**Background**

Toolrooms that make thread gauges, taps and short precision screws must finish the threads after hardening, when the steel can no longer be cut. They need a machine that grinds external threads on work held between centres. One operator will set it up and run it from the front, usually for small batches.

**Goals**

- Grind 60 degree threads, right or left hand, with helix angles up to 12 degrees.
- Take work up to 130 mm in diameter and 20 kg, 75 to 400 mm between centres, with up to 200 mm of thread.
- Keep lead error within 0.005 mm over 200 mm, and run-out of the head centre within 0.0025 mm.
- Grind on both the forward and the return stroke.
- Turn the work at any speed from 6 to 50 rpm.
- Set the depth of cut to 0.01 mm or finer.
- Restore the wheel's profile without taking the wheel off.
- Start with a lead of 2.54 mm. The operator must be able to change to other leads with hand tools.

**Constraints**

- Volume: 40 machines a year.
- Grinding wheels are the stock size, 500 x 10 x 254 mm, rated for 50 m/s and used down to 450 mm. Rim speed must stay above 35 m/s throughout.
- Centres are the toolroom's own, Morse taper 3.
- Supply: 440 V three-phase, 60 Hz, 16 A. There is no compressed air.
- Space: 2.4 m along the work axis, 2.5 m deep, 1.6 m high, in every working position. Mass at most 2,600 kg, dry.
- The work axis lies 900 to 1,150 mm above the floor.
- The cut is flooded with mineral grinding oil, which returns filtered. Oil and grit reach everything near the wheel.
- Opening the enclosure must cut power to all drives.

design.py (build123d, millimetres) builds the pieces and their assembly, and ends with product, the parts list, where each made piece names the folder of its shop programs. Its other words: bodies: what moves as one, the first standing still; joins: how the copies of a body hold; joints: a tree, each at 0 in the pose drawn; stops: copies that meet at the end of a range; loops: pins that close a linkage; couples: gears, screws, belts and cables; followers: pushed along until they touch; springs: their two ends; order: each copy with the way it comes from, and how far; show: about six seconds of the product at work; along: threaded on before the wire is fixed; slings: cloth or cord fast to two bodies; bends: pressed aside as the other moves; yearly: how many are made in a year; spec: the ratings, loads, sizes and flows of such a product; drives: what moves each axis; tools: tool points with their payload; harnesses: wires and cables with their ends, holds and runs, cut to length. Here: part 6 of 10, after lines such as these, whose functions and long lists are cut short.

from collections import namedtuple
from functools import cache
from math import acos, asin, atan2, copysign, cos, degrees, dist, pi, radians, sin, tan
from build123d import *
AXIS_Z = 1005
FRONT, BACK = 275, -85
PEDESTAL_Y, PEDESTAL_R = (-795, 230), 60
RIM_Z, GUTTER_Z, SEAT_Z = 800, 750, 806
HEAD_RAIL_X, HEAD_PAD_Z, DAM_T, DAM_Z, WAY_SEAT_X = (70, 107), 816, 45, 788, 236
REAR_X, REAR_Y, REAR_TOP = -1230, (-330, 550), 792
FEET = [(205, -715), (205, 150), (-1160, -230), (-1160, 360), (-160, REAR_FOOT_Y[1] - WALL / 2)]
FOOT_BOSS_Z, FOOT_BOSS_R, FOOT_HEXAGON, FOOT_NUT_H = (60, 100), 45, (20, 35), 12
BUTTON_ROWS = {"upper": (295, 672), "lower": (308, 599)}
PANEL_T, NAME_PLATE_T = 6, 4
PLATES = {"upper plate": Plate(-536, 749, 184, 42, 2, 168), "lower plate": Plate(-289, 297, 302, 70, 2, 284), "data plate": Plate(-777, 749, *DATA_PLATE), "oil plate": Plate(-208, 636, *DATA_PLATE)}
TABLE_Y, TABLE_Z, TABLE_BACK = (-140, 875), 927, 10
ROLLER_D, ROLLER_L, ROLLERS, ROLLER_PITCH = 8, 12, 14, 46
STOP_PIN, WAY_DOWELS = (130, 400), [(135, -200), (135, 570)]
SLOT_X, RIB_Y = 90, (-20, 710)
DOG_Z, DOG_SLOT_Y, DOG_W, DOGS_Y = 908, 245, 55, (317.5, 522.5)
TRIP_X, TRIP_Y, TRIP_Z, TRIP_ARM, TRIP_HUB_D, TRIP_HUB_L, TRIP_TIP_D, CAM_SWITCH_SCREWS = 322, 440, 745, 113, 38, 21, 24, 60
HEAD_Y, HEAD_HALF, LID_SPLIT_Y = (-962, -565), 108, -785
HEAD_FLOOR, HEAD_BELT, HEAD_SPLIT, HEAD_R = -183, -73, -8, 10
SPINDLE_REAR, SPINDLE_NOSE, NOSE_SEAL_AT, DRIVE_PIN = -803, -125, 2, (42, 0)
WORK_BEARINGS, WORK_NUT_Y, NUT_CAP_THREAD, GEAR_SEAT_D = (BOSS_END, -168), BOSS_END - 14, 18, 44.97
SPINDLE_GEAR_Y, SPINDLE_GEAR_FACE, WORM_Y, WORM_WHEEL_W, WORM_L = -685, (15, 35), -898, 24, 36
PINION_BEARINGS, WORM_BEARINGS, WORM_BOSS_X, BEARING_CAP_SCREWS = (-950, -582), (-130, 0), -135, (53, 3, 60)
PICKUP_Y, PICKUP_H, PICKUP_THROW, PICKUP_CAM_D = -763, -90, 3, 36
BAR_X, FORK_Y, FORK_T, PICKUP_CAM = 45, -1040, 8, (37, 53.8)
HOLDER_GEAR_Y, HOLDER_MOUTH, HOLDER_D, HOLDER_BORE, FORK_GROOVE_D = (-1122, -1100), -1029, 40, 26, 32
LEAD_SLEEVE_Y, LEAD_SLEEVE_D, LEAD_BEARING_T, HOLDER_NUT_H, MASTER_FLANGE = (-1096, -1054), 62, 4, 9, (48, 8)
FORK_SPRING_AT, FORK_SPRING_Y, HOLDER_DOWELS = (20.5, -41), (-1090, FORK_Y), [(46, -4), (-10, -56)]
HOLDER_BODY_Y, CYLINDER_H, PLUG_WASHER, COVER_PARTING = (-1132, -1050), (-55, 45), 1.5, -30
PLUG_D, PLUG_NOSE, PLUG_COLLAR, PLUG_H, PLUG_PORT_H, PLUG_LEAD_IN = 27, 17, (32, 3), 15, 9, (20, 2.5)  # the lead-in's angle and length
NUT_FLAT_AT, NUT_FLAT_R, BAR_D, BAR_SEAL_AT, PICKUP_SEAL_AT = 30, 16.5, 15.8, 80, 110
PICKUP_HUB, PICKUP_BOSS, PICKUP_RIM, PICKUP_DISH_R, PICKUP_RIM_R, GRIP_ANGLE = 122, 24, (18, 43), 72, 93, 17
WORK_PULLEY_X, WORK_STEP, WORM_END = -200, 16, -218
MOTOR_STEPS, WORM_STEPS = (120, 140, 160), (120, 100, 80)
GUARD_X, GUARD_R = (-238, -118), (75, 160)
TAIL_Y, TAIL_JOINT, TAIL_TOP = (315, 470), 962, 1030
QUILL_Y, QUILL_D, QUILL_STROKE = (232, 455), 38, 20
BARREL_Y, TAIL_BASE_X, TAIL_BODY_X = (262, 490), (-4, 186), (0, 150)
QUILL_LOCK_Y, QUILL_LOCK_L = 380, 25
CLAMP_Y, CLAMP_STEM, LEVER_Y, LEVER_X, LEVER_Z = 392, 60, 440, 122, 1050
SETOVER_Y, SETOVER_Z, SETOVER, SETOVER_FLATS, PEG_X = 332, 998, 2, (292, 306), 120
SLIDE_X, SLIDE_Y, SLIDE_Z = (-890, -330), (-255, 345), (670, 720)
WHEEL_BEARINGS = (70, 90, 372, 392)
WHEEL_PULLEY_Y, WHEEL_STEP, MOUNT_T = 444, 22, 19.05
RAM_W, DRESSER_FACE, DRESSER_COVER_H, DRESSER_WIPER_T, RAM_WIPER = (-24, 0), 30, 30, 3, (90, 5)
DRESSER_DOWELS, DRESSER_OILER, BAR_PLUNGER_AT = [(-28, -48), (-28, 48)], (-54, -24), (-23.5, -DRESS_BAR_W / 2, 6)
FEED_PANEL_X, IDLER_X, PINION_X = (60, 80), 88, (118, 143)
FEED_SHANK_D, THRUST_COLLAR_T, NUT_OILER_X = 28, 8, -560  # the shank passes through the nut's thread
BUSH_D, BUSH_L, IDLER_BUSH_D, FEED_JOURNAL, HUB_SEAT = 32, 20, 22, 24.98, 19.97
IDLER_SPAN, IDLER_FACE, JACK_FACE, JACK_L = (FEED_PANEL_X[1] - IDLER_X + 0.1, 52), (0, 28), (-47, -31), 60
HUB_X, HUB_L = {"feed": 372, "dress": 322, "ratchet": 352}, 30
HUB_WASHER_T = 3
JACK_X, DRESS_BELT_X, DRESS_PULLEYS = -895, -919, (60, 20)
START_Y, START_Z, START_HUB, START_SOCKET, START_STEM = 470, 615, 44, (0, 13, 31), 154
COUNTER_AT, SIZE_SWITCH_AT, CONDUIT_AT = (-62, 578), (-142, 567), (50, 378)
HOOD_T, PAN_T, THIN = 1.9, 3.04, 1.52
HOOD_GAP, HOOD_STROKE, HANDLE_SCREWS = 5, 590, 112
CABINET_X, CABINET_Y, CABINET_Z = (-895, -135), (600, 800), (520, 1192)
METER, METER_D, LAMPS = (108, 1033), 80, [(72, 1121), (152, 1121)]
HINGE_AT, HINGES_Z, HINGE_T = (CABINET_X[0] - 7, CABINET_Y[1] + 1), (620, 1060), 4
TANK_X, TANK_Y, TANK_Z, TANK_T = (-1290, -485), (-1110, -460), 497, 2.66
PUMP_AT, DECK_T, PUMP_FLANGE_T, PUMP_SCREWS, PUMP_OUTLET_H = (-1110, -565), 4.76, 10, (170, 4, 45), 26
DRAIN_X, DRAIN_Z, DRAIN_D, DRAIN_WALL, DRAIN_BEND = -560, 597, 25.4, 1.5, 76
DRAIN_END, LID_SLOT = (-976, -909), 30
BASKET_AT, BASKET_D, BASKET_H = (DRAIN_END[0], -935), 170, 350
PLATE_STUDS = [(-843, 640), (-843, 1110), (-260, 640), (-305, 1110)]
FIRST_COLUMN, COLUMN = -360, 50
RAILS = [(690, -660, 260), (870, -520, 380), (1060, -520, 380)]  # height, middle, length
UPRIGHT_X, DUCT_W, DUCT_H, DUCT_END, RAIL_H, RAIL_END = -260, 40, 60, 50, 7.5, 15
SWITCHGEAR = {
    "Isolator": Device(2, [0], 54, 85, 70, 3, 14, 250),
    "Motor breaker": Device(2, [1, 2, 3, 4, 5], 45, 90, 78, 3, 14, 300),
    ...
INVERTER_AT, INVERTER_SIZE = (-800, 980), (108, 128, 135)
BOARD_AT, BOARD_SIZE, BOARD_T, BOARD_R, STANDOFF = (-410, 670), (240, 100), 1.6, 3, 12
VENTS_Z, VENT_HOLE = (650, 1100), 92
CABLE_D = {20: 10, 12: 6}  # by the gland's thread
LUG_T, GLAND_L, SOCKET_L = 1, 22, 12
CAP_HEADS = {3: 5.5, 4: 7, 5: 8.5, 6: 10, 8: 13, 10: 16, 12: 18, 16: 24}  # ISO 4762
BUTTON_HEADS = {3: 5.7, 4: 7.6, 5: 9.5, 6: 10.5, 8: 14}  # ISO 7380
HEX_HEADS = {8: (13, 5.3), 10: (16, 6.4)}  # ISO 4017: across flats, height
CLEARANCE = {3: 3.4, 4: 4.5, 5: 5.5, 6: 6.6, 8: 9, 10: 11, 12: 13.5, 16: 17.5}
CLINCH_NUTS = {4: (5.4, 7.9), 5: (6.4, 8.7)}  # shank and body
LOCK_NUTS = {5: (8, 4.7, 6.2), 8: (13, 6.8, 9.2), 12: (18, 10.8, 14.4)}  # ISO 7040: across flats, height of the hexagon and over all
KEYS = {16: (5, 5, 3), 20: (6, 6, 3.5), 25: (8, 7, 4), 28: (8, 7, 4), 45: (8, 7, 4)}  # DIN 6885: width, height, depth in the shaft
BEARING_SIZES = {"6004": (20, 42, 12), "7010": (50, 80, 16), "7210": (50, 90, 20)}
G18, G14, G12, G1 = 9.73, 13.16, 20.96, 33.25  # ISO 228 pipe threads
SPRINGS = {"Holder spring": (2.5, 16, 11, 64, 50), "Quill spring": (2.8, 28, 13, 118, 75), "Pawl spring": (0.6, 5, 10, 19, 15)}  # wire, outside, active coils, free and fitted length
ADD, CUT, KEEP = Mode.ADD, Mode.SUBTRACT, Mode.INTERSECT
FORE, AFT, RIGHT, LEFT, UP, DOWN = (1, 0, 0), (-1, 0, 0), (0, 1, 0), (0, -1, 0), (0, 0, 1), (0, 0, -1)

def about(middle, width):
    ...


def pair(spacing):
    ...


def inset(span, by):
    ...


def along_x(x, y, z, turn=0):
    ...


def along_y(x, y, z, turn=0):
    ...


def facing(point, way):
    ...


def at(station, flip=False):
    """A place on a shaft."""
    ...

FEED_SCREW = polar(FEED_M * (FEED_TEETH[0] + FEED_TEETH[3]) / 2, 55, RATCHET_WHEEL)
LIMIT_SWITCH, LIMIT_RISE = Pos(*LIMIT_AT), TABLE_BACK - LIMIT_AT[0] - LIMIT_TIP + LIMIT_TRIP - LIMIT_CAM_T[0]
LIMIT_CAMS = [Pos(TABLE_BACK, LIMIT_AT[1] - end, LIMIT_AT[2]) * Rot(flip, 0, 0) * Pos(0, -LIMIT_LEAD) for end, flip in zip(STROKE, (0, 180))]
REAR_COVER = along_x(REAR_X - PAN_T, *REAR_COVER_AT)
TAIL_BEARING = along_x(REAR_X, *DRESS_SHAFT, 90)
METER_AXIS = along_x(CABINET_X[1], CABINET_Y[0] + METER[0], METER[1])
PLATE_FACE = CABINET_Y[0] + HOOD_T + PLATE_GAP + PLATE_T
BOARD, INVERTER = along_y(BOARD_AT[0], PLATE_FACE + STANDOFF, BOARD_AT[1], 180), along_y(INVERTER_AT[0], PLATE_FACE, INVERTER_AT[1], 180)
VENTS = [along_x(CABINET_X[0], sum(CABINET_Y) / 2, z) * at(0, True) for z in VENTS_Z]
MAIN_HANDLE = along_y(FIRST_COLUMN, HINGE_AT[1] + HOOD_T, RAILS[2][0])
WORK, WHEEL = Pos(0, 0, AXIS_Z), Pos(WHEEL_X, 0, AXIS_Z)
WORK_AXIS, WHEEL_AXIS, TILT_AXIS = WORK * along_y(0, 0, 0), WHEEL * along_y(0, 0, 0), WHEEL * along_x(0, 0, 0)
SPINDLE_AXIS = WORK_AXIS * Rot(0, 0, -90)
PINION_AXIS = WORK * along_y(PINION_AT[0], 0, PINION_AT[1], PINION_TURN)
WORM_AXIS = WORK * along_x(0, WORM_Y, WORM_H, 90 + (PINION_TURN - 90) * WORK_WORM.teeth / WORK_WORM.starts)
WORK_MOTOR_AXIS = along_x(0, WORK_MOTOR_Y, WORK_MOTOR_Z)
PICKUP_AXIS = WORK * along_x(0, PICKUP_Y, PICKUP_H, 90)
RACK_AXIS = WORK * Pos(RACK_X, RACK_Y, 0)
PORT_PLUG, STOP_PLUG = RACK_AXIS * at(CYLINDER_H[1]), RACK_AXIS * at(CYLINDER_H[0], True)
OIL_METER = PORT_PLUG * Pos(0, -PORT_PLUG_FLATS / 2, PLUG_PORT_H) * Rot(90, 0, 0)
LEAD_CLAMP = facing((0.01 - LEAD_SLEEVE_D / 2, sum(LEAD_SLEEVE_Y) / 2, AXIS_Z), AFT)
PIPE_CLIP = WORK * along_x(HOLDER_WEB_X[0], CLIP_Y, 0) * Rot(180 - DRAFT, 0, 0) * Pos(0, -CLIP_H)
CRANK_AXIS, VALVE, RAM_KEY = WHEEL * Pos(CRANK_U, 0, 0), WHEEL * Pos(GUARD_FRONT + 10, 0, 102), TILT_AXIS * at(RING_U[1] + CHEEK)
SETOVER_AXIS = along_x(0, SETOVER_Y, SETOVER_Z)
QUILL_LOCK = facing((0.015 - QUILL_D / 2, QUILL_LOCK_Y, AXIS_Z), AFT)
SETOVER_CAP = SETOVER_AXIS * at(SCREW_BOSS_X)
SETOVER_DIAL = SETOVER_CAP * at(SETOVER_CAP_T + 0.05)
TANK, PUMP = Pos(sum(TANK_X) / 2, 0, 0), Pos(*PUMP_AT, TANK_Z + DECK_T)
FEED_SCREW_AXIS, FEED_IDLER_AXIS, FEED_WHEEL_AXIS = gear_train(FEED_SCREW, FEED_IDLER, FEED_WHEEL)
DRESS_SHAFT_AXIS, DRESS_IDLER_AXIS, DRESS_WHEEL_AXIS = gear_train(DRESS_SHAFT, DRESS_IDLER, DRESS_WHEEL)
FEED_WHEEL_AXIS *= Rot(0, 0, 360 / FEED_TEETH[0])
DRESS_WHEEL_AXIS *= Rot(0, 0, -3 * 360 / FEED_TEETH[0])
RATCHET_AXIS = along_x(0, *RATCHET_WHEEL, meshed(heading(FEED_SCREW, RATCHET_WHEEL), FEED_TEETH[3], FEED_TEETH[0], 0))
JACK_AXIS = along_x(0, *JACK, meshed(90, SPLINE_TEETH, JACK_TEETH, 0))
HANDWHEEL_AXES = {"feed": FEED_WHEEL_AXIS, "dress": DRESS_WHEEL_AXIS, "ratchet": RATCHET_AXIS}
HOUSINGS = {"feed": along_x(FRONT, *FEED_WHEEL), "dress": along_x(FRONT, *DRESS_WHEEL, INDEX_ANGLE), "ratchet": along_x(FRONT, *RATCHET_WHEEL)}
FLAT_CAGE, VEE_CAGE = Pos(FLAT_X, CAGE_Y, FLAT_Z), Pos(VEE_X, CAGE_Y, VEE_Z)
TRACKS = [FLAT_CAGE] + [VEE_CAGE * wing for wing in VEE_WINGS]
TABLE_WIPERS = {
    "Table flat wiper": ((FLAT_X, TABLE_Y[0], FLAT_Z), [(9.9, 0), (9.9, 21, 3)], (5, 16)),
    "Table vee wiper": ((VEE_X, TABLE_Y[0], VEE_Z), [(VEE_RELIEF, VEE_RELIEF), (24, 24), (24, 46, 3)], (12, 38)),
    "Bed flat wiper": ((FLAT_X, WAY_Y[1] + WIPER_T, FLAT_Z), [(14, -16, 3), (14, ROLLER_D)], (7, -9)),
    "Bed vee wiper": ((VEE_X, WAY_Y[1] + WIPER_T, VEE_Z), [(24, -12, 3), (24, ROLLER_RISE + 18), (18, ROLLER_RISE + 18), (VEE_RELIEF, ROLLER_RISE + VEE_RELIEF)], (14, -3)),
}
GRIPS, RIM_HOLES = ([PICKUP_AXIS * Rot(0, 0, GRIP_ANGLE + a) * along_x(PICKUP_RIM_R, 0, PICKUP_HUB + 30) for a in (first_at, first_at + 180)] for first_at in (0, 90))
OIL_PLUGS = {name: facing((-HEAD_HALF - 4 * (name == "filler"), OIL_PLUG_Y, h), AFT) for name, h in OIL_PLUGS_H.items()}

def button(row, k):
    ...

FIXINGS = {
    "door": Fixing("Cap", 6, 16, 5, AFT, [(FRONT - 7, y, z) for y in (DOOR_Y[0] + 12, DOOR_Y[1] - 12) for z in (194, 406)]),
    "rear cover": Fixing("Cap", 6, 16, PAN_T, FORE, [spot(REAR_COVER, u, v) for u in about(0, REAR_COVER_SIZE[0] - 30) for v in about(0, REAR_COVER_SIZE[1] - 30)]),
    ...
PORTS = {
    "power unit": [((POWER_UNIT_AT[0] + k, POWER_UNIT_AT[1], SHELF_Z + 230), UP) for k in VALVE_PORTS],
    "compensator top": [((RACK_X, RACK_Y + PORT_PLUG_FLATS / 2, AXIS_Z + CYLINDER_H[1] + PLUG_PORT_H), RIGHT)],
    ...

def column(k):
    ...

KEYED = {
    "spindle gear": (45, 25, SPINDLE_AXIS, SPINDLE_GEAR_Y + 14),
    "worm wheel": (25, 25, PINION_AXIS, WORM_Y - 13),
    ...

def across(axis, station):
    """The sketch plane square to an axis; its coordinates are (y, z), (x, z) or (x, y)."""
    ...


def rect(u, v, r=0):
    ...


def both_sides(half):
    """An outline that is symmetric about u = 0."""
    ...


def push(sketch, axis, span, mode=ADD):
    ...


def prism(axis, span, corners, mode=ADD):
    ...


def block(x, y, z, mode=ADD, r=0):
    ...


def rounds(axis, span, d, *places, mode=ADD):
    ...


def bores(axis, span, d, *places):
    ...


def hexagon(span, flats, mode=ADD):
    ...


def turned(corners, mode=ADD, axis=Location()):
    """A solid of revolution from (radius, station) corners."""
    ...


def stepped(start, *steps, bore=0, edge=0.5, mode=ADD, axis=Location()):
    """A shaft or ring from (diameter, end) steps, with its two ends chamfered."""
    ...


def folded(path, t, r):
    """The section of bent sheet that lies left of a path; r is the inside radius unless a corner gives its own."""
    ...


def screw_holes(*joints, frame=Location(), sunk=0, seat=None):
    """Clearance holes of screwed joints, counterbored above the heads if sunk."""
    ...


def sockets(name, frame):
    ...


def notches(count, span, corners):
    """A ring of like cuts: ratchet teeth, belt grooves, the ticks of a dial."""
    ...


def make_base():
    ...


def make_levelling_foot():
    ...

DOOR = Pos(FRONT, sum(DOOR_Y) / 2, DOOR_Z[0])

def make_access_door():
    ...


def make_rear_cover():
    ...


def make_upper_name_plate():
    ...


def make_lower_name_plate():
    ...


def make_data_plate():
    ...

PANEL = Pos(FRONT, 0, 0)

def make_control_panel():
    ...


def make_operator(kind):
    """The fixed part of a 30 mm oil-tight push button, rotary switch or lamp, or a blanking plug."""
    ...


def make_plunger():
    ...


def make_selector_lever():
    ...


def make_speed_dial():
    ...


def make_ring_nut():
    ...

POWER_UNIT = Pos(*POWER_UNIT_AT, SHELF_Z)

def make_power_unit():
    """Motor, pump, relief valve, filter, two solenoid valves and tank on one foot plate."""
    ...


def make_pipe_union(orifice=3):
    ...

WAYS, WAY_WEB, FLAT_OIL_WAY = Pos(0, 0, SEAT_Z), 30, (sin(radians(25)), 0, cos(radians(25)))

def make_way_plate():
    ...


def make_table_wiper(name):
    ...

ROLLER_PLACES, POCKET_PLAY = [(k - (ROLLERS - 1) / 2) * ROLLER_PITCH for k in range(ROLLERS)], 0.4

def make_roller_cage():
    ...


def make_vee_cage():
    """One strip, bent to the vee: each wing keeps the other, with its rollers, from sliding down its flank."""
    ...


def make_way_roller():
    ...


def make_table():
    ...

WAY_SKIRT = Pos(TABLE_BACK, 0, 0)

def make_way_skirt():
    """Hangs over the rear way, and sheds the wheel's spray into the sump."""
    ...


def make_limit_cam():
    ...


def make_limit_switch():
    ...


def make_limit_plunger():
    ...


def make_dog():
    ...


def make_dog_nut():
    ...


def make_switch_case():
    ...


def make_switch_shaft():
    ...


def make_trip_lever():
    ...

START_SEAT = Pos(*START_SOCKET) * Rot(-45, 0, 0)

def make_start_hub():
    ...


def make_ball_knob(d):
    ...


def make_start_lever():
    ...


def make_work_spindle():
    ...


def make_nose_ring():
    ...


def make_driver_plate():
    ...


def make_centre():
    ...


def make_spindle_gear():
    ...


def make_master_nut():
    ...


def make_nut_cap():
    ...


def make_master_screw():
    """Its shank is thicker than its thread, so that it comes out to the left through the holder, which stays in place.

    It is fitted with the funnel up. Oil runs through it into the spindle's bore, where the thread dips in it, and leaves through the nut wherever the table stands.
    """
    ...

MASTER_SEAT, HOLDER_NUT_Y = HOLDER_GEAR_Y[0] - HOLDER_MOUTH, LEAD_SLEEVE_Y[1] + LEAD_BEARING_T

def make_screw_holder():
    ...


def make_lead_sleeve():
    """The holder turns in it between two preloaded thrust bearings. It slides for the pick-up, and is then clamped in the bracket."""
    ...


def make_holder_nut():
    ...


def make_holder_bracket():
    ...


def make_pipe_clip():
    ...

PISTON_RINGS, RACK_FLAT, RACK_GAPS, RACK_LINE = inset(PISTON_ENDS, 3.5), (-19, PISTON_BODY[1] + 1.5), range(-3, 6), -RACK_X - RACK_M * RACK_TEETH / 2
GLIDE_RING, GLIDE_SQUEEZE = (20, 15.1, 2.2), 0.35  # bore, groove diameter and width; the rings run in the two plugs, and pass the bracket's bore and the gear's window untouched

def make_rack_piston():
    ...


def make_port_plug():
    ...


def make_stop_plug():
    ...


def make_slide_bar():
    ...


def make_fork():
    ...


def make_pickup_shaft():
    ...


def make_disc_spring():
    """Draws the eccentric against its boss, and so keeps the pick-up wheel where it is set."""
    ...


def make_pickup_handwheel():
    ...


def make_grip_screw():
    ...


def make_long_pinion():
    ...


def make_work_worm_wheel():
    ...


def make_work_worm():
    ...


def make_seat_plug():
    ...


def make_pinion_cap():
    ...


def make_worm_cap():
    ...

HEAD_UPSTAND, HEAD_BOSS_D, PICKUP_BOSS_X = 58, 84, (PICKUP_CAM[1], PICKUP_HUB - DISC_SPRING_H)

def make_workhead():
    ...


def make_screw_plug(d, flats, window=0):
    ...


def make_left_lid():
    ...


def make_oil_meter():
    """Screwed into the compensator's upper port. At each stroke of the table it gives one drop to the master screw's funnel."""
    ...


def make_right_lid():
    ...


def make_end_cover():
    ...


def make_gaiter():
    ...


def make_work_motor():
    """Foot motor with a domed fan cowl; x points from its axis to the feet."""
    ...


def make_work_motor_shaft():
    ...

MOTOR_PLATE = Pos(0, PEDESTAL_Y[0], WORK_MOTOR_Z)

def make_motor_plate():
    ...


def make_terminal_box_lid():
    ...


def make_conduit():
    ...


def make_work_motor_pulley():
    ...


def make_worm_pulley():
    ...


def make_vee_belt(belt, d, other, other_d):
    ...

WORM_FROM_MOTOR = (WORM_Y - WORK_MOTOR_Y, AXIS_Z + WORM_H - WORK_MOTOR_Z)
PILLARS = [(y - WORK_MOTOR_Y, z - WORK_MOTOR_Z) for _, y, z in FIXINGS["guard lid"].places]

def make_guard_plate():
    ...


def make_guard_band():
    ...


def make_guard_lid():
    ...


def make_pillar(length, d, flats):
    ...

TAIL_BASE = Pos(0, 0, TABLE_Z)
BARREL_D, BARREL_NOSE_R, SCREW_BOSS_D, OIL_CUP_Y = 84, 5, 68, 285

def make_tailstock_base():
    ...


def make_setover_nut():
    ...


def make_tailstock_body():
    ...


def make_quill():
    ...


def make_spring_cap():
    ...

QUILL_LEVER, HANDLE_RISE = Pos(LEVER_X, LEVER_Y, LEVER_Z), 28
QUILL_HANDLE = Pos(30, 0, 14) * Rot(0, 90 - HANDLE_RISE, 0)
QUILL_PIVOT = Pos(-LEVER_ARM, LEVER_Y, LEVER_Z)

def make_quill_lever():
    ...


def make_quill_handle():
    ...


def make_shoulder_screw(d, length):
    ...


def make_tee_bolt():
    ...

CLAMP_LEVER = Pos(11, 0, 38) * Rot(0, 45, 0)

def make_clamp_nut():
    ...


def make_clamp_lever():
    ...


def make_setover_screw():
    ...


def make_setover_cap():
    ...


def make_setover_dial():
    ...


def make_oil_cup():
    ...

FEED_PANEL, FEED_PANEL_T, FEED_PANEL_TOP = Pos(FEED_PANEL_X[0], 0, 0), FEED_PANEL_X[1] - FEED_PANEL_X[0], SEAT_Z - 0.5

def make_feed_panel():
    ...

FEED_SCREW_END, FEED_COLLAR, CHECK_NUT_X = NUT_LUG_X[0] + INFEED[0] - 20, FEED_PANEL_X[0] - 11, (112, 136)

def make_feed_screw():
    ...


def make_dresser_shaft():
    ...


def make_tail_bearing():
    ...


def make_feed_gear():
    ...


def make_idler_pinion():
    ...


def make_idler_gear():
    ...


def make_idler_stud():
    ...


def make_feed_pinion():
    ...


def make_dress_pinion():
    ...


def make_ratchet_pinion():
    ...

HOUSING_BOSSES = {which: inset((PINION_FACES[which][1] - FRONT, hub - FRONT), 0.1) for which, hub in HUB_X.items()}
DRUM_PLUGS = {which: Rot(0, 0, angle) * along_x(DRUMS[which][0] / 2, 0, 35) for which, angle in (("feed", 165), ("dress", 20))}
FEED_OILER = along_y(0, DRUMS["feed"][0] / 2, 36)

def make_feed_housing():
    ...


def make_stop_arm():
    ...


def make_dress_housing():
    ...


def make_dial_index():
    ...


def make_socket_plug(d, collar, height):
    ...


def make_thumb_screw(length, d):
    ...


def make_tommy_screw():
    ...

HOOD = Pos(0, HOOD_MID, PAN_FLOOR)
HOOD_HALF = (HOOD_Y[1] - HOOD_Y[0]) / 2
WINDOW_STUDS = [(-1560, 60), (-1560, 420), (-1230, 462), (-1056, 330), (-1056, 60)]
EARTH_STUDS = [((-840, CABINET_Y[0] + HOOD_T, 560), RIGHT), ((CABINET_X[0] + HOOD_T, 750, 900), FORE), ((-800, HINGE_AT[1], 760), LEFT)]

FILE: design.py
def make_standoff():
    with BuildPart() as standoff:
        hexagon((0, STANDOFF), 5.5)
        rounds("Z", (-6, 0), 3)
        bores("Z", (STANDOFF - 8, STANDOFF), 3)
    return standoff.part


def make_din_rail(length):
    with BuildPart() as rail:
        prism("X", about(0, length), both_sides([(13.5, 0), (13.5, RAIL_H - 1), (17.5, RAIL_H - 1), (17.5, RAIL_H), (12.5, RAIL_H), (12.5, 1)]))  # EN 60715, 35 x 7.5
        bores("Z", (0, 1), CLEARANCE[5], *pair(length - 2 * RAIL_END))
    return rail.part


def make_switchgear(name):
    _, _, width, height, depth, poles, pitch, _ = SWITCHGEAR[name]
    row, shoulder = [(k - (poles - 1) / 2) * pitch for k in range(poles)], max(32, depth - 20)
    with BuildPart() as device:
        block(about(0, width), about(0, height), (-4, shoulder))
        block(about(0, width), about(0, 0.5 * height), (shoulder, depth))
        block(about(0, width), about(0, 35), (-1, 0), CUT)
        block(about(0, width), about(0, 33.8), (-4, -1), CUT)
        bores("Z", (shoulder - 4, shoulder), 4, *[(u, v) for u in row for v in about(0, height - 12)])
        if name == "Isolator":
            block(about(0, 6), about(0, 6), (depth, HINGE_AT[1] - PLATE_FACE - RAIL_H - 4))
        if name == "Motor breaker":
            stepped(depth, (28, depth + 4))
            block(about(0, 26), about(0, 6), (depth + 4, depth + 14), r=2)
    return device.part


def make_work_inverter():
    width, height, depth = INVERTER_SIZE
    with BuildPart() as inverter:
        block(about(0, width), about(0, height + 32), (0, 4), r=4)
        block(about(0, width), about(0, height), (4, depth))
        with BuildSketch(across("Y", -height / 2)) as gaps:
            with Locations((0, 24)), GridLocations(8, 0, 13, 1):
                Rectangle(6, 40)
        push(gaps.sketch, "Y", about(0, height), CUT)
        block(about(0, 60), (5, 50), (depth, depth + 3), r=3)
        screw_holes("inverter", frame=INVERTER)
    return inverter.part


def make_duct(length, openings=()):
    """Slotted wiring duct; its fingers are broken out where another duct joins it."""
    half = DUCT_W / 2
    with BuildPart() as duct:
        prism("X", about(0, length), both_sides([(half, 0), (half, 52), (half - 2, 53.5), (half - 2, 56), (half - 1.4, 56), (half - 1.4, DUCT_H - 1.5), (half - 3.5, DUCT_H - 1.5), (half - 3.5, 52.5), (half - 1.5, 51), (half - 1.5, 2)]))
        with BuildSketch(across("Y", -half)) as slots:
            with Locations(*[(length / 2 - u, 29) for u in range(30, length - 10, COLUMN // 2)]):
                Rectangle(12, 42)
        push(slots.sketch, "Y", about(0, DUCT_W), CUT)
        for u in openings:
            block(about(u, DUCT_W - 3), (-half, 0), (2, 50), CUT)
        bores("Z", (0, 2), CLEARANCE[5], *pair(length - 2 * DUCT_END))
    return duct.part


def make_duct_lid(length):
    half = DUCT_W / 2
    with BuildPart() as lid:
        prism("X", about(0, length), both_sides([(half - 1.4, DUCT_H - 1.5), (half - 1.4, 56), (half - 1.9, 56), (half - 1.3, 54), (half - 0.2, 54), (half - 0.2, DUCT_H)]))
    return lid.part


def make_vent(fan):
    """A louvred filter, with or without a fan behind it."""
    with BuildPart() as vent:
        block(about(0, 116), about(0, 116), (0, 12), r=6)
        block(about(0, VENT_HOLE - 1), about(0, VENT_HOLE - 1), (-32 if fan else -8, 0), r=3)
        bores("Z", (-32, 8), 84)
        with BuildSketch(across("Z", 8)) as louvres:
            with GridLocations(0, 9, 1, 9):
                Rectangle(84, 5)
        push(louvres.sketch, "Z", (8, 12), CUT)
        if fan:
            rounds("Z", (-32, -8), 36)
            for angle in (0, 90):
                add(Rot(0, 0, angle) * Solid.make_box(86, 5, 3, Plane((-43, -2.5, -32))))
            for k in range(7):
                add(Rot(0, 0, 360 * k / 7) * Pos(0, 0, -18) * Rot(40, 0, 0) * Solid.make_box(25, 20, 1.2, Plane((15, -10, -0.6))))
        screw_holes("vents", frame=VENTS[0], sunk=6)
    return vent.part


def make_main_handle():
    """The isolator's door handle; its socket takes the square shaft as the door shuts."""
    with BuildPart() as handle:
        block(about(0, 66), about(0, 66), (0, 6), r=5)
        stepped(-16, (22, 0), (52, 18), edge=1)
        block(about(0, 12), about(0, 52), (18, 36), r=4)
        block(about(0, 7), about(0, 7), (-16, -3), CUT)
        screw_holes("main handle", frame=MAIN_HANDLE)
    return handle.part


@cache
def make_gland(d):
    flats = {20: 24, 12: 15}[d]
    with BuildPart() as gland:
        turned([(0, -8), (d / 2, -8), (d / 2, 8), (flats / 2 - 0.5, 8), (flats / 2 - 0.5, GLAND_L, 3), (0, GLAND_L)])
        for span in ((0, 4), (8, 16)):
            hexagon(span, flats)
        stepped(-8, (CABLE_D[d] + 2, 8), (CABLE_D[d], GLAND_L), edge=0, mode=CUT)
    return gland.part


def make_load_meter():
    with BuildPart() as meter:
        stepped(-45, (METER_D, 0), (104, 10), edge=2)
        bores("Z", (6, 10), 88)
        screw_holes("meter", frame=METER_AXIS)
    return meter.part


# =====================================================================================================
# Coolant tank
TANK_DRAIN = (-950, 28)
RETURN_PATH = [(DRAIN_X, REAR_Y[0] - 14, DRAIN_Z), (DRAIN_X, REAR_Y[0] - 160, DRAIN_Z), (*DRAIN_END, TANK_Z + 88), (*DRAIN_END, TANK_Z - 30)]
TANK_HALF, DECK_Y = (TANK_X[1] - TANK_X[0]) / 2, TANK_Y[1] - 215


def make_tank_trough():
    with BuildPart() as trough:
        prism("Y", inset(TANK_Y, TANK_T), folded([(-TANK_HALF, TANK_Z), (-TANK_HALF, 0), (TANK_HALF, 0), (TANK_HALF, TANK_Z)], TANK_T, 3))
        bores("X", about(-TANK_HALF, 3 * TANK_T), 19, TANK_DRAIN)
    return trough.part


def make_tank_end():
    with BuildPart() as end:
        prism("Z", (0, TANK_T), both_sides([(TANK_HALF, 0, 3 + TANK_T), (TANK_HALF, TANK_Z)]))
    return end.part


def make_tank_baffle():
    with BuildPart() as baffle:
        prism("Z", (0, TANK_T), both_sides([(TANK_HALF - 25, TANK_T), (TANK_HALF - TANK_T, 25), (TANK_HALF - TANK_T, 340)]))
    return baffle.part


def make_pump_deck():
    with BuildPart() as deck:
        block(about(0, 2 * TANK_HALF), (DECK_Y, TANK_Y[1]), (0, DECK_T))
        bores("Z", (0, DECK_T), 132, (PUMP_AT[0] - sum(TANK_X) / 2, PUMP_AT[1]))
        screw_holes("pump", frame=TANK * Pos(0, 0, TANK_Z))
    return deck.part


def make_tank_lid():
    """It draws off the end of the tank, past the return pipe, for the basket and for topping up."""
    pipe_x = DRAIN_END[0] - sum(TANK_X) / 2
    with BuildPart() as lid:
        prism("Y", (TANK_Y[0] - 12, DECK_Y - 2), folded(both_sides([(TANK_HALF + 12, -16), (TANK_HALF + 12, TANK_T)]), TANK_T, 3))
        bores("Z", (0, TANK_T), LID_SLOT, (pipe_x, DRAIN_END[1]))
        block(about(pipe_x, LID_SLOT), (DRAIN_END[1], DECK_Y), (0, TANK_T), CUT)
    return lid.part


def make_filter_basket():
    with BuildPart() as basket:
        stepped(0, (BASKET_D - 6, BASKET_H - 8), (BASKET_D, BASKET_H), edge=0)
        bores("Z", (1, BASKET_H), BASKET_D - 8)
        rounds("X", about(0, BASKET_D - 14), 6, (-30, BASKET_H - 4))
    return basket.part


def make_coolant_pump():
    with BuildPart() as pump:
        turned([(0, -380), (62, -380), (62, -320), (30, -300), (30, 0), (98, 0), (98, PUMP_FLANGE_T), (60, PUMP_FLANGE_T), (60, 40), (76, 50), (76, 215, 25), (56, 240), (56, 290, 8), (0, 290)])
        block((-30, 30), (-112, -70), (120, 190), r=4)
        sockets("Coolant pump", PUMP)
        stepped(50, (26, 84), (13, 110), axis=along_y(0, 0, PUMP_OUTLET_H))
        bores("Z", (-372, -330), 104)
        bores("Z", (-380, -250), 20.2)
        screw_holes("pump", frame=PUMP)
    return pump.part


def make_pump_impeller():
    with BuildPart() as impeller:
        stepped(-365, (100, -340), (20, -250))
    return impeller.part


def make_drain_union():
    with BuildPart() as union:
        stepped(-18, (G1, 0), (34, 16))
        for span in ((0, 10), (14, 34)):
            hexagon(span, 41)
        stepped(-18, (22, 10), (DRAIN_D, 34), edge=0, mode=CUT)
    return union.part


def make_return_pipe():
    with BuildPart() as pipe:
        with BuildLine() as path:
            FilletPolyline(*RETURN_PATH, radius=DRAIN_BEND)
        with BuildSketch(Plane(RETURN_PATH[0], z_dir=LEFT)):
            Circle(DRAIN_D / 2)
            Circle(DRAIN_D / 2 - DRAIN_WALL, mode=CUT)
        sweep(path=path.line)
    return pipe.part


# =====================================================================================================
# Standard parts
@cache
def make_screw(head, d, length):
    key = {3: 2.5, 4: 3, 5: 4, 6: 5, 8: 6, 10: 8, 12: 10, 16: 14}[d]
    with BuildPart() as screw:
        if head == "Cap":
            stepped(-length, (d, 0), (CAP_HEADS[d], d))
            hexagon((d / 2, d), key, CUT)
        elif head == "Hex":
            stepped(-length, (d, 1))
            hexagon((0, HEX_HEADS[d][1]), HEX_HEADS[d][0])
        elif head == "Button":
            r = BUTTON_HEADS[d] / 2
            turned([(0, -length), (d / 2, -length), (d / 2, 0), (r, 0), (r, 0.1 * d), (0.72 * r, 0.42 * d), (0.42 * r, 0.55 * d), (0, 0.55 * d)])
            hexagon((0.15 * d, d), 0.6 * d, CUT)
        else:
            stepped(-length, (d, 0))
            hexagon((-d / 2, 0), d / 2, CUT)
    return screw.part


def make_nut(d, flats, height):
    with BuildPart() as nut:
        hexagon((0, height), flats)
        bores("Z", (0, height), d)
    return nut.part


def make_lock_nut(d):
    flats, body, height = LOCK_NUTS[d]
    with BuildPart() as nut:
        add(make_nut(d, flats, body))
        stepped(body, (flats - 1, height), bore=d, edge=0)
    return nut.part


def nut_places(d, *joints):
    return [facing(p, f.way) * at(f.grip) for f in map(FIXINGS.get, joints) if f.d == d for p in f.places]


def make_clinch_nut(d):
    shank, body = CLINCH_NUTS[d]
    with BuildPart() as nut:
        stepped(-0.9, (shank, 0), (body, 2), bore=d, edge=0)
    return nut.part


def make_bearing_locknut():
    with BuildPart() as nut:
        turned([(25, 0), (30.5, 0), (35, 2.5), (35, 11), (25, 11)])
        notches(4, (0, 11), rect((32.5, 36), about(0, 6)))
    return nut.part


def make_dome_nut():
    with BuildPart() as nut:
        hexagon((0, 9.6), 18)
        turned([(0, 9.6), (8.55, 9.6), (8.55, 24, 8.2), (0, 24)])
        bores("Z", (0, 14.4), 12)
    return nut.part


@cache
def make_ring(outside, bore, length):
    """A bush, seal, washer, bearing ring, coil spring or, without a bore, a pin."""
    with BuildPart() as ring:
        stepped(0, (outside, length), bore=bore, edge=0)
    return ring.part


def make_spring(name):
    wire, outside, *_, fitted = SPRINGS[name]
    return make_ring(outside, outside - 2 * wire, fitted)


def make_o_ring(bore, cord):
    with BuildPart() as ring:
        Torus((bore + cord) / 2, cord / 2)
    return ring.part


def make_bearing_ring(number, inner):
    bore, outside, width = BEARING_SIZES[number]
    race = round(bore + 0.32 * (outside - bore), 1)
    return make_ring(race, bore, width) if inner else make_ring(outside, race + 0.6, width)


@cache
def make_key(width, height, length):
    with BuildPart() as key:
        with BuildSketch(Plane.YZ):
            SlotOverall(length, width, rotation=90)
        extrude(amount=height)
    return key.part


def screw_name(f):
    return f"{f.head} screw M{f.d}x{f.length}"


def key_name(d, length, *_):
    return f"Key {KEYS[d][0]}x{KEYS[d][1]}x{length}"


def screws(name):
    return [facing(p, -Vector(f.way)) * make_screw(*f[:3]) for f in FIXINGS.values() if screw_name(f) == name for p in f.places]


def keys(name):
    return [axis * Pos(d / 2 - KEYS[d][2], 0, middle) * make_key(*KEYS[d][:2], length) for d, length, axis, middle in KEYED.values() if key_name(d, length) == name]


OPERATORS = {"Selector switch": [("upper", 0), ("lower", 0)], "Start button": [("upper", 1), ("upper", 2), ("upper", 3), ("lower", 4)], "Stop button": [("lower", 3), ("lower", 6)],
             "Speed knob": [("upper", 6), ("lower", 2)], "Blanking plug": [("upper", 4), ("upper", 5), ("lower", 1), ("lower", 5)]}
# The moving part of each kind of operator, and what its copies do
CONTROLS = {
    "Selector switch": ("Selector lever", ["coolant selector", "feed selector"]),
    "Start button": ("Start plunger", ["reset button", "wheel button", "dress button", "jog button"]),
    "Stop button": ("Stop plunger", ["wheel stop", "master stop"]),
    "Speed knob": ("Speed dial", ["grinding speed", "return speed"]),
}


def operators(name):
    return [button(*place) for place in OPERATORS[name]]


def switchgear(name):
    device = SWITCHGEAR[name]
    return each(make_switchgear(name), [along_y(column(k), PLATE_FACE + RAIL_H, RAILS[device.rail][0]) for k in device.columns])


def plate_place(name):
    return along_x(FRONT, *PLATES[name][:2])


def gland_places(glands, size):
    return [facing(seat, way) for d, seat, way in glands.values() if d == size]


def upright(y):
    """A flat piece drawn in (x, z), standing with its back at y."""
    return Location(across("Y", y))


def table_wiper(name):
    return Pos(*TABLE_WIPERS[name][0]) * upright(0) * make_table_wiper(name)


def each(piece, places):
    return [place * piece for place in places]


def both_ends(axis, span):
    """Places at the two ends of a bore, facing inward."""
    return [axis * at(span[0]), axis * at(span[1], True)]


TRIP_AXIS, START_AXIS = along_x(FRONT, TRIP_Y, TRIP_Z), along_x(FRONT, START_Y, START_Z)
FEED_SHAFTS, IDLERS = (FEED_SCREW_AXIS, DRESS_SHAFT_AXIS), (FEED_IDLER_AXIS, DRESS_IDLER_AXIS)
FEED_HUB, DRESS_HUB, RATCHET_HUB = (axis * at(HUB_X[name]) for name, axis in HANDWHEEL_AXES.items())
NUT_SEATS = [hub * at(HUB_L) for hub in (FEED_HUB, DRESS_HUB, RATCHET_HUB)] + [PICKUP_AXIS * at(PICKUP_HUB + PICKUP_BOSS)]
LEAD_BEARINGS = [WORK_AXIS * at(LEAD_SLEEVE_Y[0], True), WORK_AXIS * at(LEAD_SLEEVE_Y[1])]
FORK_SPRING = WORK * along_y(FORK_SPRING_AT[0], 0, FORK_SPRING_AT[1])
LAMP_PLACES = [along_x(CABINET_X[1], CABINET_Y[0] + y, z) for y, z in LAMPS]
START_LEVER = START_AXIS * at(START_HUB) * START_SEAT
STUD_SEATS = [HOOD * along_y(x, HOOD_GAP - HOOD_HALF + HOOD_T + THIN, z) for x, z in WINDOW_STUDS] + [along_y(x, PLATE_FACE, z) for x, z in PLATE_STUDS]
STUD_SEATS += [facing(*stud) * at(LUG_T) for stud in EARTH_STUDS]

if __name__ == "__main__":
    assembly = Compound(children=[
        Location() * make_base(),  # Base-1
        *each(make_levelling_foot(), [Pos(x, y) for x, y in FEET]),  # Levelling foot
        *each(make_nut(24, 36, FOOT_NUT_H), [Pos(x, y, FOOT_BOSS_Z[0] - FOOT_NUT_H) for x, y in FEET]),  # Foot locknut
        DOOR * make_access_door(),  # Access door-1
        REAR_COVER * make_rear_cover(),  # Rear cover-1
        TAIL_BEARING * make_tail_bearing(),  # Tail bearing-1
        plate_place("upper plate") * make_upper_name_plate(),  # Upper name plate-1
        plate_place("lower plate") * make_lower_name_plate(),  # Lower name plate-1
        *each(make_data_plate(), [plate_place("data plate"), plate_place("oil plate")]),  # Data plate
        PANEL * make_control_panel(),  # Control panel-1
        *each(make_operator("rotary"), operators("Selector switch")),  # Selector switch
        *each(make_selector_lever(), operators("Selector switch")),  # Selector lever
        *each(make_operator("button"), operators("Start button")),  # Start button
        *each(make_plunger(), operators("Start button")),  # Start plunger
        *each(make_operator("button"), operators("Stop button")),  # Stop button
        *each(make_plunger(), operators("Stop button")),  # Stop plunger
        *each(make_operator("rotary"), operators("Speed knob")),  # Speed knob
        *each(make_speed_dial(), operators("Speed knob")),  # Speed dial
        *each(make_operator("blank"), operators("Blanking plug")),  # Blanking plug
        *each(make_ring_nut(), [button(row, k) * at(-PANEL_T, True) for row in BUTTON_ROWS for k in range(7)] + [p * at(-HOOD_T, True) for p in LAMP_PLACES]),  # Ring nut
        POWER_UNIT * make_power_unit(),  # Power unit-1
        *each(make_pipe_union(), [facing(*port) for name, ports in PORTS.items() if name != "pawl cylinder" for port in ports]),  # Pipe union
        *each(make_pipe_union(0.3), [facing(*port) for port in PORTS["pawl cylinder"]]),  # Throttle union
        PIPE_CLIP * make_pipe_clip(),  # Pipe clip-1
        WAYS * make_way_plate(),  # Way plate-1
        FLAT_CAGE * make_roller_cage(),  # Roller cage-1
        VEE_CAGE * make_vee_cage(),  # Vee cage-1
        *each(make_way_roller(), [track * along_x(0, y, ROLLER_D / 2) for track in TRACKS for y in ROLLER_PLACES]),  # Way roller
        Pos(*STOP_PIN, SEAT_Z + 4) * make_ring(12, 0, 50),  # Table stop pin-1
        *each(make_ring(10, 0, 40), [Pos(*p, SEAT_Z - 19) for p in WAY_DOWELS]),  # Way dowel
        WORK * make_table(),  # Table-1
        WAY_SKIRT * make_way_skirt(),  # Way skirt-1
        *each(make_limit_cam(), LIMIT_CAMS),  # Limit cam
        LIMIT_SWITCH * make_limit_switch(),  # Limit switch-1
        LIMIT_SWITCH * make_limit_plunger(),  # Limit plunger-1
        table_wiper("Table flat wiper"),  # Table flat wiper-1
        table_wiper("Table vee wiper"),  # Table vee wiper-1
        table_wiper("Bed flat wiper"),  # Bed flat wiper-1
        table_wiper("Bed vee wiper"),  # Bed vee wiper-1
        *each(make_nut(8, 13, 4), [along_y(TRIP_X, y, TRIP_Z + TRIP_ARM) for y in (DOGS_Y[0] + DOG_W / 2, DOGS_Y[1] - DOG_W / 2 - 4)]),  # Dog locknut
        *each(make_dog(), [Pos(FRONT, y, DOG_Z) for y in DOGS_Y]),  # Dog
        *each(make_dog_nut(), [Pos(FRONT, y, DOG_Z) for y in DOGS_Y]),  # Dog nut
        *each(make_switch_case(), [TRIP_AXIS, START_AXIS]),  # Cam switch case
        *each(make_switch_shaft(), [TRIP_AXIS, START_AXIS]),  # Cam switch shaft
        TRIP_AXIS * at(TRIP_X - FRONT) * make_trip_lever(),  # Trip lever-1
        START_AXIS * at(START_HUB) * make_start_hub(),  # Start hub-1
        START_LEVER * make_start_lever(),  # Start lever-1
        START_LEVER * at(START_STEM) * make_ball_knob(45),  # Start knob-1
        SPINDLE_AXIS * make_work_spindle(),  # Work spindle-1
        *each(make_bearing_ring("7010", True), [WORK_AXIS * at(y) for y in WORK_BEARINGS]),  # Work bearing inner
        *each(make_bearing_ring("7010", False), [WORK_AXIS * at(y) for y in WORK_BEARINGS]),  # Work bearing outer
        *each(make_bearing_locknut(), [WORK_AXIS * at(WORK_BEARINGS[0], True), WHEEL_AXIS * at(WHEEL_BEARINGS[3] + 20)]),  # Bearing locknut
        WORK_AXIS * at(TABLE_Y[0]) * make_nose_ring(),  # Nose ring-1
        WORK_AXIS * at(TABLE_Y[0] + NOSE_SEAL_AT) * make_ring(75, 62, 7),  # Nose seal-1
        SPINDLE_AXIS * at(SPINDLE_NOSE) * make_driver_plate(),  # Driver plate-1

        SPINDLE_AXIS * Pos(*DRIVE_PIN, SPINDLE_NOSE) * make_ring(10, 0, 40),  # Drive pin-1
        *each(make_centre(), [WORK_AXIS * at(SPINDLE_NOSE), WORK_AXIS * at(QUILL_Y[0], True)]),  # Centre
        SPINDLE_AXIS * at(SPINDLE_GEAR_Y) * make_spindle_gear(),  # Spindle gear-1
        WORK_AXIS * at(SPINDLE_REAR) * make_master_nut(),  # Master nut-1
        WORK_AXIS * at(SPINDLE_REAR) * make_nut_cap(),  # Nut cap-1
        WORK_AXIS * at(HOLDER_MOUTH) * make_master_screw(),  # Master screw-1
        WORK_AXIS * make_screw_holder(),  # Screw holder-1
        WORK_AXIS * make_lead_sleeve(),  # Lead sleeve-1
        *each(make_ring(60, HOLDER_D + 0.2, LEAD_BEARING_T / 2), LEAD_BEARINGS),  # Lead bearing outer
        *each(make_ring(60, HOLDER_D, LEAD_BEARING_T / 2), [seat * at(LEAD_BEARING_T / 2) for seat in LEAD_BEARINGS]),  # Lead bearing inner
        WORK_AXIS * at(HOLDER_NUT_Y) * make_holder_nut(),  # Holder nut-1
        LEAD_CLAMP * Rot(0, 0, 45) * make_tommy_screw(),  # Lead clamp screw-1
        *each(make_ring(8, 0, 30), [WORK * along_y(x, HEAD_Y[0] - 15, h) for x, h in HOLDER_DOWELS]),  # Bracket dowel
        FORK_SPRING * at(FORK_SPRING_Y[0]) * make_spring("Holder spring"),  # Holder spring-1
        WORK * make_holder_bracket(),  # Holder bracket-1
        RACK_AXIS * make_rack_piston(),  # Rack piston-1
        *each(make_ring(GLIDE_RING[0], GLIDE_RING[1] - 2 * GLIDE_SQUEEZE, 1.8), [RACK_AXIS * at(z - 0.9) for z in PISTON_RINGS]),  # Piston seal
        PORT_PLUG * make_port_plug(),  # Port plug-1
        STOP_PLUG * make_stop_plug(),  # Stop plug-1
        *each(make_ring(PLUG_COLLAR[0], PLUG_D + 0.2, PLUG_WASHER), [RACK_AXIS * at(CYLINDER_H[1], True), RACK_AXIS * at(CYLINDER_H[0])]),  # Plug washer
        STOP_PLUG * at(PLUG_H) * make_nut(6, 10, 5),  # Sealing nut-1
        WORK * along_y(BAR_X, FORK_Y + FORK_T + BAR_SEAL_AT, PICKUP_H) * make_o_ring(12, 2),  # Bar seal-1
        PICKUP_AXIS * at(PICKUP_SEAL_AT) * make_o_ring(16, 2),  # Pickup seal-1
        PICKUP_AXIS * at(PICKUP_BOSS_X[1]) * make_disc_spring(),  # Pickup spring-1
        *each(make_grip_screw(), GRIPS),  # Grip screw
        WORK * along_y(BAR_X, FORK_Y + FORK_T, PICKUP_H) * make_slide_bar(),  # Slide bar-1
        WORK_AXIS * at(FORK_Y) * make_fork(),  # Fork-1
        PICKUP_AXIS * make_pickup_shaft(),  # Pickup shaft-1
        PICKUP_AXIS * at(PICKUP_HUB) * make_pickup_handwheel(),  # Pickup handwheel-1
        PINION_AXIS * make_long_pinion(),  # Long pinion-1
        PINION_AXIS * at(WORM_Y) * make_work_worm_wheel(),  # Work worm wheel-1
        WORM_AXIS * make_work_worm(),  # Work worm-1
        *each(make_bearing_ring("6004", True), [PINION_AXIS * at(y) for y in PINION_BEARINGS] + [WORM_AXIS * at(x) for x in WORM_BEARINGS]),  # Gear bearing inner
        *each(make_bearing_ring("6004", False), [PINION_AXIS * at(y) for y in PINION_BEARINGS] + [WORM_AXIS * at(x) for x in WORM_BEARINGS]),  # Gear bearing outer
        PINION_AXIS * make_seat_plug(),  # Seat plug-1
        PINION_AXIS * at(HEAD_Y[1]) * make_pinion_cap(),  # Pinion cap-1
        WORM_AXIS * at(WORM_BOSS_X, True) * make_worm_cap(),  # Worm cap-1
        WORM_AXIS * at(WORM_BOSS_X, True) * make_ring(30, 20, 5),  # Worm seal-1
        *each(make_screw_plug(G18, 10), [WORK * OIL_PLUGS[name] for name in ("filler", "drain")]),  # Oil plug
        WORK * OIL_PLUGS["level"] * make_screw_plug(G18, 13, 8),  # Sight glass-1
        WORK * make_workhead(),  # Workhead-1
        *each(make_ring(40, 17, AXIS_Z + HEAD_FLOOR - HEAD_PAD_Z), [Pos(x, y, HEAD_PAD_Z) for x, y, _ in FIXINGS["workhead"].places]),  # Workhead packing
        WORK_AXIS * at(HEAD_Y[1] - 20) * make_ring(60, 48, 40),  # Steady bush-1
        WORK * make_left_lid(),  # Left lid-1
        OIL_METER * make_oil_meter(),  # Oil meter-1
        WORK_AXIS * at(HEAD_Y[1]) * make_ring(100, HEAD_BOSS_D, 2.8),  # Lid seal-1
        WORK * make_right_lid(),  # Right lid-1
        WORK * make_end_cover(),  # End cover-1
        WORK * make_gaiter(),  # Gaiter-1
        MOTOR_PLATE * make_motor_plate(),  # Motor plate-1
        WORK_MOTOR_AXIS * make_work_motor(),  # Work motor-1
        WORK_MOTOR_AXIS * make_work_motor_shaft(),  # Work motor shaft-1
        WORK_MOTOR_AXIS * make_terminal_box_lid(),  # Terminal box lid-1
        facing((CONDUIT_AT[0], PEDESTAL_Y[0], CONDUIT_AT[1]), LEFT) * make_conduit(),  # Conduit-1
        WORK_MOTOR_AXIS * at(WORK_PULLEY_X) * make_work_motor_pulley(),  # Work motor pulley-1
        WORM_AXIS * at(WORK_PULLEY_X) * make_worm_pulley(),  # Worm pulley-1
        WORK_MOTOR_AXIS * at(WORK_PULLEY_X + 2.5 * WORK_STEP) * make_vee_belt("SPZ", MOTOR_STEPS[2], WORM_FROM_MOTOR, WORM_STEPS[2]),  # Work belt-1
        WORK_MOTOR_AXIS * at(GUARD_X[1] - THIN) * make_guard_plate(),  # Guard plate-1
        WORK_MOTOR_AXIS * at(GUARD_X[0] + THIN) * make_guard_band(),  # Guard band-1
        WORK_MOTOR_AXIS * at(GUARD_X[0]) * make_guard_lid(),  # Guard lid-1
        *each(make_pillar(GUARD_X[1] - GUARD_X[0] - 2 * THIN, 8, 13), [WORK_MOTOR_AXIS * Pos(*p, GUARD_X[0] + THIN) for p in PILLARS]),  # Guard pillar
        TAIL_BASE * make_tailstock_base(),  # Tailstock base-1
        Pos(PEG_X, SETOVER_Y, TAIL_JOINT) * make_setover_nut(),  # Setover nut-1
        WORK * make_tailstock_body(),  # Tailstock body-1
        WORK_AXIS * at(QUILL_Y[0]) * make_quill(),  # Quill-1
        WORK * Pos(0, LEVER_Y, 7) * make_ring(10, 0, 60),  # Quill pin-1
        QUILL_LOCK * at(QUILL_LOCK_L) * make_thumb_screw(QUILL_LOCK_L, 36),  # Quill lock screw-1
        WORK_AXIS * at(QUILL_Y[1]) * make_spring("Quill spring"),  # Quill spring-1
        WORK_AXIS * at(BARREL_Y[1]) * make_spring_cap(),  # Spring cap-1
        QUILL_LEVER * make_quill_lever(),  # Quill lever-1
        QUILL_LEVER * QUILL_HANDLE * make_quill_handle(),  # Quill handle-1
        QUILL_PIVOT * at(-0.1) * make_shoulder_screw(10, 22.3),  # Shoulder screw-1
        Pos(SLOT_X, CLAMP_Y, TABLE_Z - 14) * make_tee_bolt(),  # Tee bolt-1
        Pos(SLOT_X, CLAMP_Y, TAIL_TOP) * make_clamp_nut(),  # Clamp nut-1
        Pos(SLOT_X, CLAMP_Y, TAIL_TOP) * CLAMP_LEVER * make_clamp_lever(),  # Clamp lever-1
        Pos(SLOT_X, CLAMP_Y, TAIL_TOP) * CLAMP_LEVER * at(CLAMP_STEM) * make_ball_knob(28),  # Clamp knob-1
        SETOVER_AXIS * make_setover_screw(),  # Setover screw-1
        SETOVER_CAP * make_setover_cap(),  # Setover cap-1
        SETOVER_DIAL * make_setover_dial(),  # Setover dial-1
        *each(make_oil_cup(), [Pos(0, OIL_CUP_Y, LEVER_Z - 0.1), HOUSINGS["feed"] * FEED_OILER, Pos(NUT_OILER_X, FEED_SCREW[0], SLIDE_Z[1]), CRANK_AXIS * Pos(*DRESSER_OILER, DRESSER_COVER_H)]),  # Oil cup
        FEED_PANEL * make_feed_panel(),  # Feed panel-1
        *each(make_ring(BUSH_D, 25.02, BUSH_L), [axis * at(FEED_PANEL_X[0]) for axis in FEED_SHAFTS] + [p for which in HOUSINGS for p in both_ends(HOUSINGS[which], HOUSING_BOSSES[which])]),  # Feed bush
        *each(make_ring(IDLER_BUSH_D, 18, BUSH_L), [p for axis in IDLERS for p in both_ends(axis * at(IDLER_X), IDLER_SPAN)] + both_ends(JACK_AXIS * at(JACK_X), (-JACK_L, -0.1))),  # Idler bush
        *each(make_ring(42, 26, 5.5), [axis * at(x) for x in (FEED_PANEL_X[0] - 5.5, FEED_PANEL_X[1]) for axis in FEED_SHAFTS]),  # Thrust housing washer
        *each(make_ring(42, 24.98, 5.5), [axis * at(x) for x in (FEED_PANEL_X[0] - 11, FEED_PANEL_X[1] + 5.5) for axis in FEED_SHAFTS]),  # Thrust shaft washer
        FEED_SCREW_AXIS * make_feed_screw(),  # Feed screw-1
        FEED_SCREW_AXIS * at(FEED_COLLAR, True) * make_ring(40, FEED_JOURNAL, THRUST_COLLAR_T),  # Thrust collar-1
        DRESS_SHAFT_AXIS * make_dresser_shaft(),  # Dresser shaft-1
        *each(make_feed_gear(), [axis * at(FEED_PANEL_X[1] + 11) for axis in FEED_SHAFTS]),  # Feed gear
        *each(make_nut(20, 30, 10), [axis * at(x) for x in (CHECK_NUT_X[0] + 1, CHECK_NUT_X[0] + 11) for axis in FEED_SHAFTS] + [WHEEL_AXIS * at(WHEEL_PULLEY_Y + 2 * WHEEL_STEP + HUB_WASHER_T)]),  # Check nut
        *each(make_idler_pinion(), [axis * at(IDLER_X) for axis in IDLERS]),  # Idler pinion
        *each(make_idler_gear(), [axis * at(IDLER_X + 32) for axis in IDLERS]),  # Idler gear
        *each(make_idler_stud(), [axis * at(FEED_PANEL_X[1]) for axis in IDLERS] + [JACK_AXIS * at(JACK_X, True)]),  # Idler stud
        FEED_WHEEL_AXIS * make_feed_pinion(),  # Feed pinion-1
        DRESS_WHEEL_AXIS * make_dress_pinion(),  # Dress pinion-1
        RATCHET_AXIS * make_ratchet_pinion(),  # Ratchet pinion-1
        HOUSINGS["feed"] * make_feed_housing(),  # Feed housing-1
        HOUSINGS["feed"] * make_stop_arm(),  # Stop arm-1
        HOUSINGS["feed"] * DRUM_PLUGS["feed"] * make_socket_plug(G12, 30, 5),  # Feed housing plug-1
        HOUSINGS["dress"] * make_dress_housing(),  # Dress housing-1
        HOUSINGS["dress"] * make_dial_index(),  # Dial index-1
